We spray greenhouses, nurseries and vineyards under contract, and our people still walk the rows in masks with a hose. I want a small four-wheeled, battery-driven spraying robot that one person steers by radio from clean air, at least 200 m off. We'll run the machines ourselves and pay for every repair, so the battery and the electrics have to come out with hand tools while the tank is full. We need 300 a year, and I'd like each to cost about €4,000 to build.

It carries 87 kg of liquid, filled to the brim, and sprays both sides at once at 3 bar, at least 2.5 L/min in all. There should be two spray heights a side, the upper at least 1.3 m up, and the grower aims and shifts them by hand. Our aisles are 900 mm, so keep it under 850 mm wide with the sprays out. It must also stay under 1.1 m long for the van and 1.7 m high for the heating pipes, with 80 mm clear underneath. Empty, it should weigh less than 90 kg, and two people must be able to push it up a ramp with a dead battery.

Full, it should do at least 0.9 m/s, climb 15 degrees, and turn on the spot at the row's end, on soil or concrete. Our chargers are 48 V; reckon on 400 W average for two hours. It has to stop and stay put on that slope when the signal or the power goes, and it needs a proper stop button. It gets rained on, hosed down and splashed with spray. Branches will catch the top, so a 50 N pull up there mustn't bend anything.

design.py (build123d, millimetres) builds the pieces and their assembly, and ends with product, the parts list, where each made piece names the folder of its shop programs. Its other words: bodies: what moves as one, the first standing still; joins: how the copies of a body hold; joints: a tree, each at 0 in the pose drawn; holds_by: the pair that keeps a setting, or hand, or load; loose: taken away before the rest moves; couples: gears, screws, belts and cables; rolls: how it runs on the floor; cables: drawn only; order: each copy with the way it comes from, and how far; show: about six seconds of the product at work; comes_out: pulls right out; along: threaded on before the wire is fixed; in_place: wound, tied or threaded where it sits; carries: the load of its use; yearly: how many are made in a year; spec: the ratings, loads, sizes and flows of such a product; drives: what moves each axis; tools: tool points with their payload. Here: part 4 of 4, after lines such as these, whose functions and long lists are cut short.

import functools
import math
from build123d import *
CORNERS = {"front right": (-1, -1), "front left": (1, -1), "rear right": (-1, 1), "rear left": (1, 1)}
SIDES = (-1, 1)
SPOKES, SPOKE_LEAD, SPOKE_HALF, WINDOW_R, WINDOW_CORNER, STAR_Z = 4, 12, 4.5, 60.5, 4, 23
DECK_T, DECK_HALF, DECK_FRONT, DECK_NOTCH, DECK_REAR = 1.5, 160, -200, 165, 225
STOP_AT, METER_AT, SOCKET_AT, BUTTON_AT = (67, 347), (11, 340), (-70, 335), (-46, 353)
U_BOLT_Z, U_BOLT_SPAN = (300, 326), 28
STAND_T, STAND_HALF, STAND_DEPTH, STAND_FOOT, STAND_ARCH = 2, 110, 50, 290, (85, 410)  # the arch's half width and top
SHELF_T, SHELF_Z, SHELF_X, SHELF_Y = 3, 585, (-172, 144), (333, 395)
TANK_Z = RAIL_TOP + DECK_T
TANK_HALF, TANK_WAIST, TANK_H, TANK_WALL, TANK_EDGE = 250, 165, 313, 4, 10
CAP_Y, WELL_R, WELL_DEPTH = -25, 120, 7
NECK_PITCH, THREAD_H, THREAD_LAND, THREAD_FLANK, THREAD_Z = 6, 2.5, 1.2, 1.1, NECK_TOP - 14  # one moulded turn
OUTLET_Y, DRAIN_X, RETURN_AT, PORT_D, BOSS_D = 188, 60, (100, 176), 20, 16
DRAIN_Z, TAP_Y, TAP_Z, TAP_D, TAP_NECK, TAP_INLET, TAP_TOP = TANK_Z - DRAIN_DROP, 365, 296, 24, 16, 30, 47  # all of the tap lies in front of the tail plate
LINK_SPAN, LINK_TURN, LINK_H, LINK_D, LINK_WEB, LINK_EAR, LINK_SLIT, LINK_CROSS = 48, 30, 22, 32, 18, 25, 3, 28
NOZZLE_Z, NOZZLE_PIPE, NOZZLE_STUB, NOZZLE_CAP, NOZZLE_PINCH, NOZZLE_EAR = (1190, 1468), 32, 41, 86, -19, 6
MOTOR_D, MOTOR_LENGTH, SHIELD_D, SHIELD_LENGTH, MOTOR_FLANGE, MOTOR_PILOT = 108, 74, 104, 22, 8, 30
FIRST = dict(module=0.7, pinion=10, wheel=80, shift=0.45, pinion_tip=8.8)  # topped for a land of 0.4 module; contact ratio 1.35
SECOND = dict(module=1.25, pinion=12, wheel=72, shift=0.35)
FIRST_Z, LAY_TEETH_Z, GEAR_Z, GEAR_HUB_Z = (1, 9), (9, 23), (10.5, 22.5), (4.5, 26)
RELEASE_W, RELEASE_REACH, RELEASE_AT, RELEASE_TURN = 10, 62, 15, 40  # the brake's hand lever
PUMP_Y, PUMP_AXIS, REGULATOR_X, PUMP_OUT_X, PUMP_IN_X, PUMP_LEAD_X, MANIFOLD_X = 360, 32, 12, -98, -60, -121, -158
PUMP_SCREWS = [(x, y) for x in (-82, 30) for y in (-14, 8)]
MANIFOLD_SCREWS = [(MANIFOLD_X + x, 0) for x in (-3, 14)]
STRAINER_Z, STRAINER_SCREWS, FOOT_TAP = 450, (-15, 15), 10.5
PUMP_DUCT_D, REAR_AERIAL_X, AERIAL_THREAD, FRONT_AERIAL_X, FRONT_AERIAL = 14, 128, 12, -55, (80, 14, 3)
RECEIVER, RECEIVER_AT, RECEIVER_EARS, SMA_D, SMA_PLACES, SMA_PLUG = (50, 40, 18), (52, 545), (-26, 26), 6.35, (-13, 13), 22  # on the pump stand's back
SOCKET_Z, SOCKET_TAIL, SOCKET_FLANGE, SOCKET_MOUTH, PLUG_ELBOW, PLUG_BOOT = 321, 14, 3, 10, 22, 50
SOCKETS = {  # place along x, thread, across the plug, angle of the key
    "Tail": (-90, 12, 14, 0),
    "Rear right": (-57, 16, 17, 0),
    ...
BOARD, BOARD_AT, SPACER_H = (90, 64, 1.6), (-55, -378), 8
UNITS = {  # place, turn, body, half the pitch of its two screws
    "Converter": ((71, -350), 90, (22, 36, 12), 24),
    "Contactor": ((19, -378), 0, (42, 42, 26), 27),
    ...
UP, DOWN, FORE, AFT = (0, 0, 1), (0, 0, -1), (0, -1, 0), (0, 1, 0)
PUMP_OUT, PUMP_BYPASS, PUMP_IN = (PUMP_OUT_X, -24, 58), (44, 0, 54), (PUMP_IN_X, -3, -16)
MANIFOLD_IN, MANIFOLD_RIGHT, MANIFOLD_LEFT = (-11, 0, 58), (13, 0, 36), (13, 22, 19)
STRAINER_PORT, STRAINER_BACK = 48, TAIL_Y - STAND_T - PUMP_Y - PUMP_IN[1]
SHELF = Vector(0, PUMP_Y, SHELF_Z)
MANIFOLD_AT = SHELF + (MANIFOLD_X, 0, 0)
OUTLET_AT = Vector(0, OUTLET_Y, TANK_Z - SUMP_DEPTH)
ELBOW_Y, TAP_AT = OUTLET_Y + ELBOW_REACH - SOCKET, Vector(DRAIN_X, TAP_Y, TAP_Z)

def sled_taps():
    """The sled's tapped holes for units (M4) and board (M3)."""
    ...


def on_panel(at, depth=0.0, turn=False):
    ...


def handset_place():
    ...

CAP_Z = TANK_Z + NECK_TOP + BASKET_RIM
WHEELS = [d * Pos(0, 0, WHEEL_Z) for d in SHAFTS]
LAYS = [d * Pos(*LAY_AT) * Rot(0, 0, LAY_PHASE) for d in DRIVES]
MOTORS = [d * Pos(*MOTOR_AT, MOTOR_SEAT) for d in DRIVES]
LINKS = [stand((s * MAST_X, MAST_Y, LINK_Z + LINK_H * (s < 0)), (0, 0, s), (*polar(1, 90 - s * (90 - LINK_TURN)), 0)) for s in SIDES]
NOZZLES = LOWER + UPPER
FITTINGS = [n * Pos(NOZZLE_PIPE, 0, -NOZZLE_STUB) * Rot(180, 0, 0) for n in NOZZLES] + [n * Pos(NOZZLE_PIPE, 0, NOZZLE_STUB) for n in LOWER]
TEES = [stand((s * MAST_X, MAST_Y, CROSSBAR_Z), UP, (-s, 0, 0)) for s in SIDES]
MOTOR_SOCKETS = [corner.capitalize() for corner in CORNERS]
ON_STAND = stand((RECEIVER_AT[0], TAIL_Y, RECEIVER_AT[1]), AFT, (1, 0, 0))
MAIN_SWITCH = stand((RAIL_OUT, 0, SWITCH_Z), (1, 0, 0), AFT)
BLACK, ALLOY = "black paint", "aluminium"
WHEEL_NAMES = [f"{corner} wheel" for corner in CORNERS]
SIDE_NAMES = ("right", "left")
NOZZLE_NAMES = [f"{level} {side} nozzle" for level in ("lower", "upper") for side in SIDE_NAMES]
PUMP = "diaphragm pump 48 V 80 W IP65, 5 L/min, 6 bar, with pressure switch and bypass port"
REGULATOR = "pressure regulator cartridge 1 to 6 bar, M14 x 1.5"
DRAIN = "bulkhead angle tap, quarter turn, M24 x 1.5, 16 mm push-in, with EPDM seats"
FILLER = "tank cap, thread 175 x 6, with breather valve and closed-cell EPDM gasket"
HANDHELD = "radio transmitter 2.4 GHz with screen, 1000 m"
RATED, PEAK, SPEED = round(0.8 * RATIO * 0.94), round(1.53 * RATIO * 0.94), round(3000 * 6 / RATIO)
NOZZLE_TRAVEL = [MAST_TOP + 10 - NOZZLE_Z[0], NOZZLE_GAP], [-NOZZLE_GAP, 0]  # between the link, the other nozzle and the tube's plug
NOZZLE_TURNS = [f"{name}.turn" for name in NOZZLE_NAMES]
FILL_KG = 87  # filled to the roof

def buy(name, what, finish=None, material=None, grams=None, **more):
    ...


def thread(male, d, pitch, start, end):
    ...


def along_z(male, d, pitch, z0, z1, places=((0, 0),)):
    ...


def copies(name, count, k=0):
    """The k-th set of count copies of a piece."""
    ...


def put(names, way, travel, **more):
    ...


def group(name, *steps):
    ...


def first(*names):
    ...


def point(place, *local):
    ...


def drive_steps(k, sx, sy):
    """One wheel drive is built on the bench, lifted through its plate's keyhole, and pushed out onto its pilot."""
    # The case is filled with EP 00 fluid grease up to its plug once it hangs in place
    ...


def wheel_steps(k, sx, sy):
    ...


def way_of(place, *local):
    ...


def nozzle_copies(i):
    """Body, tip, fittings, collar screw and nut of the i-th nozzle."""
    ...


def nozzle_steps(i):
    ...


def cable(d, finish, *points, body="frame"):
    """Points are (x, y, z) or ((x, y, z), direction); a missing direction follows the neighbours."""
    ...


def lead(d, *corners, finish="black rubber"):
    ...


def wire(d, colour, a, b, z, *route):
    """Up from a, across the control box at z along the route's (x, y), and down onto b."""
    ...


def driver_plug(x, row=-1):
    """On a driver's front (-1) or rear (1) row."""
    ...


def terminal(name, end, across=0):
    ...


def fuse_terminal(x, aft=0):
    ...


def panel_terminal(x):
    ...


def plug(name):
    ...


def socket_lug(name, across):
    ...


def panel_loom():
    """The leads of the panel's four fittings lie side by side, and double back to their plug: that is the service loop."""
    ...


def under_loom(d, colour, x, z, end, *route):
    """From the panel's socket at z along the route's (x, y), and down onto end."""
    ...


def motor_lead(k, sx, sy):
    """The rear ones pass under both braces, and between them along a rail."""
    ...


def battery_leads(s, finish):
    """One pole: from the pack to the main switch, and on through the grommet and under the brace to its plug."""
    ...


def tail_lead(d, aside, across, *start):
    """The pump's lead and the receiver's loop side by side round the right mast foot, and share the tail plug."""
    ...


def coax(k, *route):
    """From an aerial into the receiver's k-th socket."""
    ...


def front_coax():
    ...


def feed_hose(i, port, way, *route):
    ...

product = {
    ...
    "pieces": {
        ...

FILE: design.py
        **buy("Stop switch nut", "panel nut M22 x 1", "black plastic", "PA6", 2, threads=along_z(False, 22, 1, 0, 5)),
        **buy("Charging socket", "charging socket GX20 60 V 10 A with cap, IP65", "blackened steel", "zinc", 25, threads=along_z(True, 19, 1, 0, -12)),
        **buy("Socket nut", "panel nut M19 x 1", "chrome", "brass", 4, threads=along_z(False, 19, 1, 0, 4)),
        **buy("Power button", "latching push button 12 mm IP65, 60 V 2 A", "blackened steel", "zinc", 8, threads=along_z(True, 12, 0.75, 0, -10)),
        **buy("Button nut", "panel nut M12 x 0.75", "chrome", "brass", 1.4, threads=along_z(False, 12, 0.75, 0, 3)),
        **buy("Battery meter", "battery meter 48 V 0.2 W, snap-in, with panel seal IP65", "#1c201c plastic", "ABS", 30),
        **buy("Rivet nut", "flush rivet nut M6", "zinc steel", "steel", 3, threads=along_z(False, 6, 1, 0, 12)),
        **buy("Cover washer", "self-adhesive rubber washer 4.5 x 14 x 1.5", "black rubber", "rubber EPDM", 0.2),
        **buy("Tank washer", "large washer 8.4 x 24 x 2, ISO 7093", "zinc steel", "steel", 6),
        **buy("Stand washer", "large washer 6.4 x 18 x 1.6, ISO 7093", "zinc steel", "steel", 2.8),
        **buy("Grommet", "grommet 16 x 20", "black rubber", "rubber EPDM", 1.5),
        **buy("Shelf grommet", "slit grommet 10 x 14", "black rubber", "rubber EPDM", 1),
        **buy("Board spacer", "hexagon spacer M3 x 8, male and female", "brass", "brass", 1.5, threads=along_z(True, 3, 0.5, 0, -5) + along_z(False, 3, 0.5, SPACER_H, 2)),
        **buy("Tank boss", "spin-weld boss with closed M8 insert", "white plastic", "HDPE", 12, threads=along_z(False, 8, 1.25, -DECK_T, 14)),
        **buy("Outlet", "spin-weld tank elbow, 12 mm push-in", "black plastic", "HDPE", 16),
        **buy("Drain port", "spin-weld tank elbow, 16 mm push-in", "black plastic", "HDPE", 20),
        **buy("Drain tap", DRAIN, "black plastic", "PP", 35, threads=along_z(True, TAP_D, 1.5, -TAP_NECK, 0)),
        **buy("Drain lever", DRAIN, "#d02a1c plastic", "PP", 14),
        **buy("Tap nut", "bulkhead nut M24 x 1.5", "black plastic", "PP", 2, threads=along_z(False, TAP_D, 1.5, 0, 6)),
        **buy("Return port", "spin-weld tank port, 10 mm push-in", "black plastic", "HDPE", 9),
        **buy("Filler basket", "basket strainer for a 140 mm tank opening", "white plastic", "PP", 90),
        **buy("Filler cap", FILLER, "black plastic", "PP", 220),
        **buy("Cap gasket", FILLER, "black rubber", "foam", 5),
        **buy("Transmitter", HANDHELD, "black plastic", "ABS", 750),
        **buy("Transmitter screen", HANDHELD, "#55585a plastic", "glass", 30),
        **buy("Pump", PUMP, "black plastic", "PA6-GF30", 1050, threads=along_z(False, 4, 0.7, 0, FOOT_TAP, PUMP_SCREWS) + along_z(False, 14, 1.5, 66, 58, [(REGULATOR_X, 0)])
              + [thread(False, 12, 1, PUMP_BYPASS, Vector(PUMP_BYPASS) - (9, 0, 0))]),
        **buy("Bypass fitting", "push-in fitting M12 x 1, 10 mm", "brass", "brass", 20, threads=along_z(True, 12, 1, 0, -7)),
        **buy("Regulator", REGULATOR, "brass", "brass", 70, threads=along_z(True, 14, 1.5, 0, -8)),
        **buy("Regulator knob", REGULATOR, "#d02a1c plastic", "PP", 25),
        **buy("Manifold", "push-in manifold, 10 mm to 2 x 8 mm", "black plastic", "acetal (POM)", 45, threads=along_z(False, 4, 0.7, 0, FOOT_TAP, [(x - MANIFOLD_X, y) for x, y in MANIFOLD_SCREWS])),
        **buy("Strainer", "suction strainer 50 mesh with shut-off valve, 12 mm push-in", "black plastic", "PP", 60, threads=[thread(False, 4, 0.7, (0, STRAINER_BACK, z), (0, STRAINER_BACK - FOOT_TAP, z)) for z in STRAINER_SCREWS]),
        **{k: v for name, d in (("Suction", 12), ("Riser", 12), ("Pressure", 10), ("Return", 10), ("Drain", 16))
           for k, v in buy(f"{name} hose", f"polyurethane hose {d} x {d - 3}, 10 bar", "#f4f3ea plastic", "TPU", flexible=True).items()},
        **buy("U-bolt", "U-bolt M6 for 22 mm tube", "blackened steel", "stainless steel 304", 20, threads=[thread(True, 6, 1, (s * U_BOLT_SPAN / 2, -25, 0), (s * U_BOLT_SPAN / 2, -5, 0)) for s in SIDES]),
        **buy("Tee clamp", "tee tube clamp 22 x 25", BLACK, "aluminium", 50),
        **buy("Tube plug", "ribbed plug for tube 22 x 2", "black plastic", "LDPE", 2, flexible=True),
        **{k: v for level, ends in (("Lower", (-NOZZLE_STUB, NOZZLE_STUB)), ("Upper", (-NOZZLE_STUB,))) for k, v in buy(
            f"{level} nozzle", f"anti-drip nozzle body with 22 mm collar, {'through' if ends[1:] else 'end'} type", "black plastic", "acetal (POM)", 70,
            threads=[thread(True, 18, 1.5, (NOZZLE_CAP + 10, 0, 0), (NOZZLE_CAP, 0, 0))] + [t for z in ends for t in along_z(False, 10, 1, z, z - math.copysign(8, z), [(NOZZLE_PIPE, 0)])]).items()},
        **buy("Spray tip", "spray tip with cap and filter, 0.8 L/min at 3 bar", "#12936f plastic", "acetal (POM)", 20, threads=along_z(False, 18, 1.5, 0, 10)),
        **buy("Hose fitting", "push-in fitting M10 x 1, 8 mm", "brass", "brass", 14, threads=along_z(True, 10, 1, 0, -7)),
        # Screws in tapped metal, but for the link screws, go in with thread-locking sealant, which also seals the holes that run through into the gear room
        **{name: {"bought": size, **({"finish": "blackened steel"} if dark else {})} for name, size, dark in [
            ("Bumper screw", "ISO4017 M6x12", 0), ("Dowel", "ISO2338 4x12", 0), ("Clocking pin", "ISO2338 6x12", 0),
            ("Lid screw", "ISO4762 M5x20", 1), ("Motor screw", "ISO4762 M5x30", 1), ("Flange screw", "ISO4762 M5x16", 1),
            ("Drive screw", "ISO4762 M6x16", 0), ("Rim screw", "ISO4762 M6x14", 0), ("Tray bolt", "ISO7380 M6x16", 0),
            ("Strap screw", "ISO7380 M5x12", 0), ("Strap nut", "ISO7040 M5", 0), ("Unit screw", "ISO4762 M4x8", 0), ("Board screw", "ISO4762 M3x6", 0),
            ("Box screw", "ISO4762 M5x12", 0), ("Back screw", "ISO7380 M4x12", 0), ("Switch screw", "ISO7380 M4x12", 0), ("Switch nut", "ISO10511 M4", 0),
            ("Sled screw", "ISO7380 M4x10", 0), ("Horn screw", "ISO4762 M3x10", 0), ("Receiver screw", "ISO7380 M4x12", 0), ("Receiver nut", "ISO10511 M4", 0),
            ("Panel screw", "ISO7380 M4x12", 0), ("Cover screw", "ISO7380 M4x10", 1), ("Tank bolt", "ISO4762 M8x55", 0), ("Stand screw", "ISO7380 M6x16", 0), ("Stand nut", "ISO7040 M6", 0),
            ("Shelf screw", "ISO4762 M4x12", 0), ("Strainer screw", "ISO4762 M4x12", 0), ("U-bolt nut", "ISO7040 M6", 1), ("Tee screw", "ISO4762 M4x16", 1), ("Tee nut", "ISO10511 M4", 1),
            ("Link screw", "ISO4762 M5x16", 1), ("Collar screw", "ISO4762 M4x20", 1), ("Collar nut", "ISO10511 M4", 1)]},
    },
    "bodies": {
        "frame": ["Rail-1"],
        **{name: [f"{piece}-{k + 1}" for piece in ("Wheel shaft", "Output gear", "Shaft circlip", "Gear key", "Wheel key", "Inner spacer", "Seal sleeve", "O-ring", "Hub bush", "Rim inner", "Rim outer", "Tyre", "Inner tube", "Wheel nut")]
           + copies("Wheel bearing inner", 2, k) + copies("Rim screw", SPOKES, k) for k, name in enumerate(WHEEL_NAMES)},
        **{f"{corner} layshaft": [f"Layshaft-{k + 1}", f"First wheel-{k + 1}", *copies("Lay bearing inner", 2, k)] for k, corner in enumerate(CORNERS)},
        **{f"{corner} rotor": [f"Motor rotor-{k + 1}"] for k, corner in enumerate(CORNERS)},
        **{f"{corner} brake release": [f"Release lever-{k + 1}"] for k, corner in enumerate(CORNERS)},
        **{f"{side} arm": [f"Offset link-{k + 1}", f"Nozzle tube-{k + 1}", f"Tube plug-{k + 3}", *copies("Link screw", 2, k)] for k, side in enumerate(SIDE_NAMES)},
        **{name: nozzle_copies(i) for i, name in enumerate(NOZZLE_NAMES)},
        "regulator knob": ["Regulator knob-1"],
        "stop button": ["Stop button-1"],
        "filler cap": ["Filler cap-1", "Cap gasket-1"],
        "drain tap": ["Drain lever-1"],
        "main switch": ["Main knob-1"],
        "transmitter": ["Transmitter-1", "Transmitter screen-1"],
    },
    "joins": [
        # MIG welds
        *[[rail, other, "weld"] for rail in copies("Rail", 2) for other in ("Cross member-1", "Cross member-2", "Nose plate-1", "Tail plate-1")],
        *[[f"Rail-{n}", f"{piece}-{n}", "weld"] for n in (1, 2) for piece in ("Front plate", "Rear plate", "Mast gusset")],
        *[["Tail plate-1", f"{piece}-{n}", "weld"] for n in (1, 2) for piece in ("Rear plate", "Mast gusset")],
        *[[f"Axle brace-{k}", f"{piece}-{n}", "weld"] for k, plate in enumerate(("Front plate", "Rear plate"), 1) for piece in (plate, "Rail") for n in (1, 2)],
        ["Tap bracket-1", "Tail plate-1", "weld"], ["Pump shelf-1", "Pump stand-1", "weld"],
        *[[f"Crush sleeve-{i + 1}", f"Cross member-{i % 2 + 1}", "weld"] for i in range(4)],
        *[["Deck-1", tube, "weld"] for tube in copies("Rail", 2) + copies("Cross member", 2)],
        *[["Bumper-1", tab, "weld"] for tab in copies("Bumper tab", 2)],
        # plastic welds: the ports are spun in
        *[["Tank-1", port, "weld"] for port in (*copies("Tank boss", 4), "Outlet-1", "Drain port-1", "Return port-1")],
        ["Filler basket-1", "Tank-1", "rests"],
        ["Box gasket-1", "Front panel-1", "glue"], ["Box gasket-2", "Box back-1", "glue"], ["Front aerial-1", "Cover-1", "glue"],
        *[[pad, "Battery tray-1", "glue"] for pad in copies("Battery pad", 4)],
        # The layshaft floats with its bearings by LAY_FLOAT, between the floors of their seats in case and lid
        *[[a, b, "press"] for k in range(4) for a, b in [
            (f"First wheel-{k + 1}", f"Layshaft-{k + 1}"), (f"Output gear-{k + 1}", f"Wheel shaft-{k + 1}"), (f"Hub bush-{k + 1}", f"Rim inner-{k + 1}"),
            *[(c, f"Gear case-{k + 1}") for c in (f"Lip seal-{k + 1}", *copies("Dowel", 2, k), f"Clocking pin-{k + 1}")],
            *[(c, f"Layshaft-{k + 1}") for c in copies("Lay bearing inner", 2, k)], *[(c, f"Wheel shaft-{k + 1}") for c in copies("Wheel bearing inner", 2, k)]]],
        *[[f"{a}-{n}", f"{b}-{n}", "snap"] for n in range(1, 5) for a, b in (("Case circlip", "Gear case"), ("Shaft circlip", "Wheel shaft"))],
        ["Grommet-1", "Battery tray-1", "snap"], ["Shelf grommet-1", "Pump shelf-1", "snap"],
        ["Battery meter-1", "Front panel-1", "snap"], *[[f"{name} plug-1", f"{name} socket-1", "snap"] for name in (*SOCKETS, "Panel")],
        *[[f"Rivet nut-{i + 1}", f"Cross member-{i % 2 + 1}", "crimp"] for i in range(4)],
        *[[f"Cover washer-{i + 1}", f"Front plate-{i // 2 + 1}", "glue"] for i in range(4)],
        *[[f"Tube plug-{i + 1}", tube, "press"] for i, tube in enumerate(copies("Upright", 2) + copies("Nozzle tube", 2))],
        *[[a, b, "clamp"] for n in (1, 2) for a, b in ((f"Tee clamp-{n}", f"Upright-{n}"), (f"Tee clamp-{n}", "Crossbar-1"), (f"Offset link-{n}", f"Nozzle tube-{n}"))],
        # Push-in sockets: a toothed collet holds the hose and an O-ring seals it, and it lets go when the collet is pressed
        *[[f"{name} hose-1", f"{port}-1", "press"] for name, *ports in (
            ("Suction", "Outlet", "Strainer"), ("Riser", "Strainer", "Pump"), ("Pressure", "Pump", "Manifold"),
            ("Return", "Bypass fitting", "Return port"), ("Drain", "Drain port", "Drain tap")) for port in ports],
    ],

    "joints": [
        *[{"name": name, "type": "hinge", "on": "frame", "moves": name, "at": point(places[k], 0, 0, z), "axis": [1, 0, 0]}
          for part, places, z in (("wheel", WHEELS, 0), ("layshaft", LAYS, LAY_TEETH_Z[0]), ("rotor", MOTORS, 0)) for k, corner in enumerate(CORNERS) for name in [f"{corner} {part}"]],
        *[{"name": name, "type": "hinge", "on": "frame", "moves": name, "at": point(MOTORS[k], 0, 0, -MOTOR_LENGTH - SHIELD_LENGTH), "axis": list(way_of(MOTORS[k], 0, 0, 1)), "range": [0, RELEASE_TURN],
           "holds_by": [f"Release lever-{k + 1}", f"Motor brake-{k + 1}"]} for k, corner in enumerate(CORNERS) for name in [f"{corner} brake release"]],
        # Arms and nozzles have no stop: their hoses allow about 90 degrees each way, and are cut to suit the nozzles' heights
        *[{"name": f"{side} arm", "type": "hinge", "on": "frame", "moves": f"{side} arm", "at": point(LINKS[k], 0, 0, LINK_H / 2), "axis": UP, "holds_by": [f"Offset link-{k + 1}", f"Upright-{k + 1}"]}
          for k, side in enumerate(SIDE_NAMES)],
        *[{"name": name, "type": "turn-slide", "on": f"{SIDE_NAMES[i % 2]} arm", "moves": name, "at": point(NOZZLES[i], 0, 0, 0), "axis": UP, "range": NOZZLE_TRAVEL[i // 2],
           "holds_by": [nozzle_copies(i)[0], f"Nozzle tube-{i % 2 + 1}"]} for i, name in enumerate(NOZZLE_NAMES)],
        # The knob screws in over about six turns from 1 to 6 bar, and its thread holds it
        {"name": "regulator knob", "type": "hinge", "on": "frame", "moves": "regulator knob", "at": list(SHELF + (REGULATOR_X, 0, 110)), "axis": UP, "holds_by": ["Regulator knob-1", "Regulator-1"]},
        {"name": "stop button", "type": "slide", "on": "frame", "moves": "stop button", "at": point(on_panel(STOP_AT), 0, 0, 0), "axis": AFT, "range": [0, 4], "holds_by": ["Stop button-1", "Stop switch-1"]},
        {"name": "transmitter", "type": "slide", "on": "frame", "moves": "transmitter", "at": point(handset_place(), 0, 0, 0), "axis": UP, "range": [0, 200], "loose": True},
        {"name": "filler cap", "type": "screw", "on": "frame", "moves": "filler cap", "at": [0, CAP_Y, CAP_Z], "axis": UP, "pitch": NECK_PITCH, "range": [0, 360 * 2.5], "comes_out": True},
        {"name": "drain tap", "type": "hinge", "on": "frame", "moves": "drain tap", "at": list(TAP_AT + (0, 0, TAP_TOP / 2)), "axis": UP, "range": [0, 90], "holds_by": ["Drain lever-1", "Drain tap-1"]},
        {"name": "main switch", "type": "hinge", "on": "frame", "moves": "main switch", "at": point(MAIN_SWITCH, 0, 0, 0), "axis": [1, 0, 0], "range": [0, 90], "holds_by": ["Main knob-1", "Main switch-1"]},
    ],
    "couples": [c for k, corner in enumerate(CORNERS) for c in (
        {"follows": f"{corner} layshaft", "drive": f"{corner} wheel", "ratio": -SECOND["wheel"] / SECOND["pinion"], "between": [f"Layshaft-{k + 1}", f"Output gear-{k + 1}"]},
        {"follows": f"{corner} rotor", "drive": f"{corner} layshaft", "ratio": -FIRST["wheel"] / FIRST["pinion"], "between": [f"Motor rotor-{k + 1}", f"First wheel-{k + 1}"]})],
    "drives": [{"joint": name, "by": [f"Motor stator-{k + 1}", f"Motor rotor-{k + 1}"], "rated": RATED, "peak": PEAK, "speed": SPEED, "brake": True} for k, name in enumerate(WHEEL_NAMES)],
    "rolls": {"along": FORE, "wheels": [[name, f"Tyre-{k + 1}"] for k, name in enumerate(WHEEL_NAMES)]},
    "tools": [{"on": "Tank-1", "at": [0, CAP_Y, TANK_Z + TANK_H / 2], "payload_kg": FILL_KG}],
    "carries": [{"on": ["Tank-1"], "newtons": round(FILL_KG * 9.81)}],
    # 48 V: the battery, through the two-pole main switch and its 40 A breaker beside it, and two single cores of 6 mm2, to the fuse block's bars. Switched off, all is dead.
    #   From the bars the contactor feeds both motor drivers (4 mm2, 20 A each at most).
    #   Behind 5 A slow lies the pump (1.7 A, 8.5 A as it starts, through the pump relay and back to the minus bar, 2 x 1.5 mm2); behind 10 A and a diode the charging socket (2 x 1.5 mm2), whose pins are so never live;
    #   behind 2 A and the power button the converter, the meter and, through the stop button and the control board, the drivers' brake inputs (0.85 A for four coils; 0.5 mm2). No brake hangs on the motors' bus.
    # 12 V, 2 A: the converter, for the control board alone (0.55 A with both coils).
    # 5 V, 0.1 A: the board's regulator, for its controller and the receiver (3 x 0.25 mm2, through the tail plug). The receiver listens on two aerials, one behind the tank and one before it.
    # Each motor has one lead (3 x 1.5 mm2 and 8 x 0.25 mm2) to its side's driver, for phases (12 A), Hall sensors, thermistor, and the brake with its lever's switch. A serial lead joins each driver to the board.
    # The stop button has two closed contacts, and needs no software. One feeds the coils of contactor and pump relay and both drivers' enable; the other feeds the brakes, which so fall in
    #   even while the motors are driven downhill. Both circuits run on through the board, where a watchdog chip opens a transistor in each when the controller's pulse fails.
    # Every lead ends in a sealed push-pull plug behind the control box, and no two plugs fit one socket. Leads and hoses are held by cable ties along rails and mast
    "cables": [
        *battery_leads(1, "red rubber"), *battery_leads(-1, "black rubber"), *[motor_lead(k, *corner) for k, corner in enumerate(CORNERS.values())],
        tail_lead(7, 0, -2, *[(SHELF + (PUMP_LEAD_X, 0, z), DOWN) for z in (PUMP_AXIS - 12, -30)]),
        tail_lead(4, 7, 3.5, *[(point(ON_STAND, x, 0, RECEIVER[2] / 2), (-1, 0, 0)) for x in (-RECEIVER[0] / 2, -STAND_HALF + 6 - RECEIVER_AT[0])]),
        coax(0, (REAR_AERIAL_X, PUMP_Y, SHELF_Z - 10), (REAR_AERIAL_X, PUMP_Y, RECEIVER_AT[1] - SMA_PLACES[0])), front_coax(),
        # inside the control box
        *[wire(d, colour, socket_lug(name, across), driver_plug(x + across, 1), 346) for name, x in zip(MOTOR_SOCKETS, (-40, 31, -75, 66)) for d, colour, across in ((4, "black", -3), (3, "grey", 3))],
        wire(5, "red", socket_lug("Battery", 3), fuse_terminal(14.5), 356),
        wire(5, "black", socket_lug("Battery", -3), fuse_terminal(9.5), 356),
        wire(4.5, "red", fuse_terminal(-10), terminal("Contactor", -1, 10), 359),
        *[wire(4, "red", terminal("Contactor", 1, 4 * s - 10), driver_plug(s * 24), 358) for s in SIDES],
        wire(4, "black", fuse_terminal(-0.5), driver_plug(-50), 353, (40, -384), (30, -351)),
        wire(4, "black", fuse_terminal(4.5), driver_plug(70), 353),
        wire(2.5, "red", fuse_terminal(-5), terminal("Pump relay", -1, 4), 348),
        wire(2.5, "black", fuse_terminal(1.5, 2.5), terminal("Pump relay", -1), 348),
        wire(4, "black", terminal("Pump relay", 1, 9), socket_lug("Tail", 2.5), 363),
        lead(3.5, panel_terminal(13), Vector(panel_terminal(13)) + (0, 0, 12), Vector(fuse_terminal(-17)) - (0, 0, 2), finish="black plastic"),
        under_loom(3, "black", 8, 341, terminal("Converter", 1, -4), (44, -406), (44, -368)),
        under_loom(2, "orange", -5, 337, plug("brake supply")),
        wire(2, "orange", plug("right brakes"), driver_plug(-34), 337),
        wire(2, "orange", plug("left brakes"), driver_plug(31), 339, (-4.5, -371), (-4.5, -346)),
        under_loom(2.5, "grey", -11, 340, plug("stop")),
        wire(3, "black", terminal("Converter", 1, 4), plug("supply"), 349),
        wire(2.5, "grey", plug("contactor"), terminal("Contactor", -1, -12), 353),
        wire(2.5, "grey", plug("pump relay"), terminal("Pump relay", 1, -7), 363),
        wire(2.5, "grey", socket_lug("Tail", -2.5), plug("receiver"), 342),
        *[wire(2.5, "grey", plug(f"{side} driver"), driver_plug(x), 343) for side, x in zip(SIDE_NAMES, (-66, 16))],
        *panel_loom(),
        # the tether of the charging socket's cap
        cable(2, "black rubber", (point(on_panel(SOCKET_AT), 12, 0, 9), (1, 0, -0.3)), (point(on_panel(SOCKET_AT), 20, -14, 9), DOWN), (point(on_panel(SOCKET_AT), 10, -30, 6), (-1, 0, 0)),
              (point(on_panel(SOCKET_AT), 0, -14, 1.5), UP)),
        feed_hose(0, MANIFOLD_RIGHT, UP, (-146, 378, 710), (-174, 430, 816), (-250, 434, 960)),
        feed_hose(1, MANIFOLD_LEFT, AFT, (-96, 434, 598), (120, 432, 560), (212, 434, 660), (217, 434, 800), (234, 432, 940)),
        *[cable(8, "white plastic", (point(FITTINGS[i + 4], 0, 0, 3), UP), (point(FITTINGS[i + 2], 0, 0, 3), UP), body=[NOZZLE_NAMES[i], NOZZLE_NAMES[i + 2]]) for i in range(2)],
    ],
    "order": [
        first("Rail-1"), put(copies("Cross member", 2), (1, 0, 0), 30), put(copies("Crush sleeve", 4), UP, 45), put("Rail-2", (1, 0, 0), 30),
        put("Nose plate-1", FORE, 300), put("Tail plate-1", AFT, 30), put(copies("Mast gusset", 2), UP, 20), put("Tap bracket-1", FORE, 20), put(copies("Axle brace", 2), DOWN, 40),
        *[put([f"Front plate-{n}", f"Rear plate-{n}"], (s, 0, 0), 20) for n, s in enumerate(SIDES, 1)], put("Deck-1", UP, 20),
        *[step for k, corner in enumerate(CORNERS.values()) for step in drive_steps(k, *corner)],
        put(copies("Rivet nut", 4), DOWN, 16), put(["Drain tap-1", "Drain lever-1"], UP, 25), put("Tap nut-1", DOWN, 20),
        *[put(copies("Cover washer", 2, k), (s, 0, 0), 8) for k, s in enumerate(SIDES)],
        group("pump stand", first("Pump stand-1"), put("Pump shelf-1", UP, 10), put("Strainer-1", FORE, 30), put(copies("Strainer screw", 2), AFT, 14), put("Riser hose-1", UP, 110), put("Shelf grommet-1", UP, 8),
              put("Receiver-1", AFT, 10), put(copies("Receiver screw", 2), AFT, 14), put(copies("Receiver nut", 2), FORE, 12),
              put("Rear aerial-1", UP, 14), put("Aerial nut-1", DOWN, 12), put("Pump-1", UP, 30), put("Bypass fitting-1", (1, 0, 0), 10),
              put(["Regulator-1", "Regulator knob-1"], UP, 25), put("Manifold-1", UP, 10), put(copies("Shelf screw", 6), DOWN, 14)),
        put("@pump stand", UP, 70), put(copies("Stand washer", 4), FORE, 6), put(copies("Stand screw", 4), FORE, 20), put(copies("Stand nut", 4), AFT, 14),
        group("tank", first("Tank-1"), put(copies("Tank boss", 4) + ["Outlet-1", "Drain port-1"], DOWN, 25), put("Return port-1", AFT, 70),
              put("Filler basket-1", UP, 120), put(["Filler cap-1", "Cap gasket-1"], UP, 24, lead=NECK_PITCH, at=[0, CAP_Y, CAP_Z])),
        put("@tank", UP, 420), put(copies("Tank washer", 4), DOWN, 10), put(copies("Tank bolt", 4), DOWN, 60),
        put(copies("Upright", 2), AFT, 50), put(copies("U-bolt", 4), AFT, 45), put(copies("U-bolt nut", 8), FORE, 14),
        group("crossbar", first("Crossbar-1"), *[put(f"Tee clamp-{n}", (s, 0, 0), 50) for n, s in enumerate(SIDES, 1)]),
        put("@crossbar", UP, 130),
        *[step for k, t in enumerate(TEES) for step in (put(copies("Tee screw", 4, k), way_of(t, 0, 1), 22), put(copies("Tee nut", 4, k), way_of(t, 0, -1), 14))],
        put(copies("Offset link", 2), UP, 30), put(copies("Nozzle tube", 2), UP, 30), *[put(copies("Link screw", 2, k), way_of(link, 0, 1), 22) for k, link in enumerate(LINKS)],
        *[step for i in range(4) for step in nozzle_steps(i)],
        put(copies("Tube plug", 4), UP, 15),
        *[{"put": [f"{name} hose-1"], "in_place": "threaded"} for name in ("Suction", "Pressure", "Return", "Drain")],
        # Cover and bumper stay on for all service.
        group("cover", first("Cover-1"), put("Front aerial-1", DOWN, 70)),
        put("@cover", FORE, 260), *[put(copies("Cover screw", 2, k), (s, 0, 0), 14) for k, s in enumerate(SIDES)],
        group("bumper", first("Bumper-1"), put(copies("Bumper tab", 2), DOWN, 40)),
        put("@bumper", FORE, 150), *[put(copies("Bumper screw", 3, k), (s, 0, 0), 13) for k, s in enumerate(SIDES)],
        *[step for k, corner in enumerate(CORNERS.values()) for step in wheel_steps(k, *corner)],
        # Sled and back are wired as one, in the open, and slide into the box from behind. The panel goes on last, by one plug at the end of a loom that lets it
        # come 100 forward; the fuses lie right behind it. The box slides out through the bumper's hoop after four screws and six plugs.
        group("back", first("Box back-1"), put("Box gasket-2", FORE, 8), put(copies("Gasket stop", 4, 1), FORE, 8), put([f"{name} socket-1" for name in SOCKETS], AFT, 18),
              put(["Tail socket nut-1", *copies("Motor socket nut", 4), "Battery socket nut-1"], FORE, 16)),
        group("sled", first("Sled-1"), put(copies("Motor driver", 2) + [f"{name}-1" for name in UNITS], UP, 10), put(copies("Unit screw", len(sled_taps()[0])), UP, 40),
              put(copies("Board spacer", 4), UP, 12), put("Control board-1", UP, 40), put(copies("Board screw", 4), UP, 12),
              put("@back", AFT, 20), put(copies("Horn washer", 2), AFT, 6), put(copies("Horn screw", 2), AFT, 12)),
        group("panel", first("Front panel-1"), put("Box gasket-1", AFT, 8), put(copies("Gasket stop", 4), AFT, 8), put(["Stop switch-1", "Stop button-1"], FORE, 50),
              put(["Charging socket-1", "Power button-1", "Battery meter-1"], FORE, 30), put(["Stop switch nut-1", "Socket nut-1", "Button nut-1"], AFT, 50)),
        group("control box", first("Control box-1"), put("@sled", AFT, 220), put(copies("Back screw", 4), AFT, 14), put(copies("Sled washer", 4), DOWN, 6), put(copies("Sled screw", 4), DOWN, 12),
              put("Panel plug-1", FORE, 25), put("@panel", FORE, 50), put(copies("Panel screw", 4), FORE, 14)),
        put("@control box", FORE, 320), put(copies("Box screw", 4), DOWN, 14),
        put(copies("Aerial plug", 2), (1, 0, 0), 8),
        {"put": [f"{name} plug-1" for name in SOCKETS], "path": [[0, SOCKET_MOUTH + 1, 0], [0, 0, -70]]},
        # The tray comes down with its battery after four bolts and one plug, with the tank full.
        group("tray", first("Battery tray-1"), put("Grommet-1", FORE, 8), put(["Main switch-1", "Main knob-1"], (1, 0, 0), 36), put(copies("Switch screw", 2), (1, 0, 0), 14), put(copies("Switch nut", 2), (-1, 0, 0), 14),
              put(copies("Battery pad", 4), UP, 60), put("Battery-1", UP, 70), put(copies("Battery strap", 2), UP, 100), put(copies("Strap screw", 4), DOWN, 15), put(copies("Strap nut", 4), UP, 100)),
        put("@tray", DOWN, 110), put(copies("Tray bolt", 4), DOWN, 20),
        put(["Transmitter-1", "Transmitter screen-1"], UP, 60),
    ],
    "show": [
        {"move": {"right arm": -25, "left arm": 25}, "seconds": 0.8},
        {"move": {**{name: -45 * SIDES[i % 2] for i, name in enumerate(NOZZLE_TURNS)}, "regulator knob": 270}, "seconds": 1},
        {"move": {"roll": 1100}, "seconds": 2.5},
        {"move": {**{name: 15 * SIDES[i % 2] for i, name in enumerate(NOZZLE_TURNS)}, "right arm": 0, "left arm": 0}, "seconds": 1},
        {"move": {"roll": 0}, "seconds": 2},
    ],
    "spec": {
        "grams": 66000,
        "volts": 48, "watts": 400, "run_hours": 2,
        "flows": [
            {"of": "water", "bar": 3, "in": list(OUTLET_AT), "out": list(MANIFOLD_AT + MANIFOLD_RIGHT + (0, 0, -3)), "bore": 4},
            {"of": "water", "bar": 3, "in": point(FITTINGS[0], 0, 0, 10), "out": point(NOZZLES[0], NOZZLE_CAP + 37, 0, 0), "bore": 1},
            {"of": "water", "bar": 0.03, "in": [DRAIN_X, OUTLET_Y, TANK_Z], "out": list(TAP_AT + (0, 0, 3 - TAP_NECK)), "open": {"drain tap": 90}, "shut": {"drain tap": 0}, "bore": 10},
        ],
    },
}
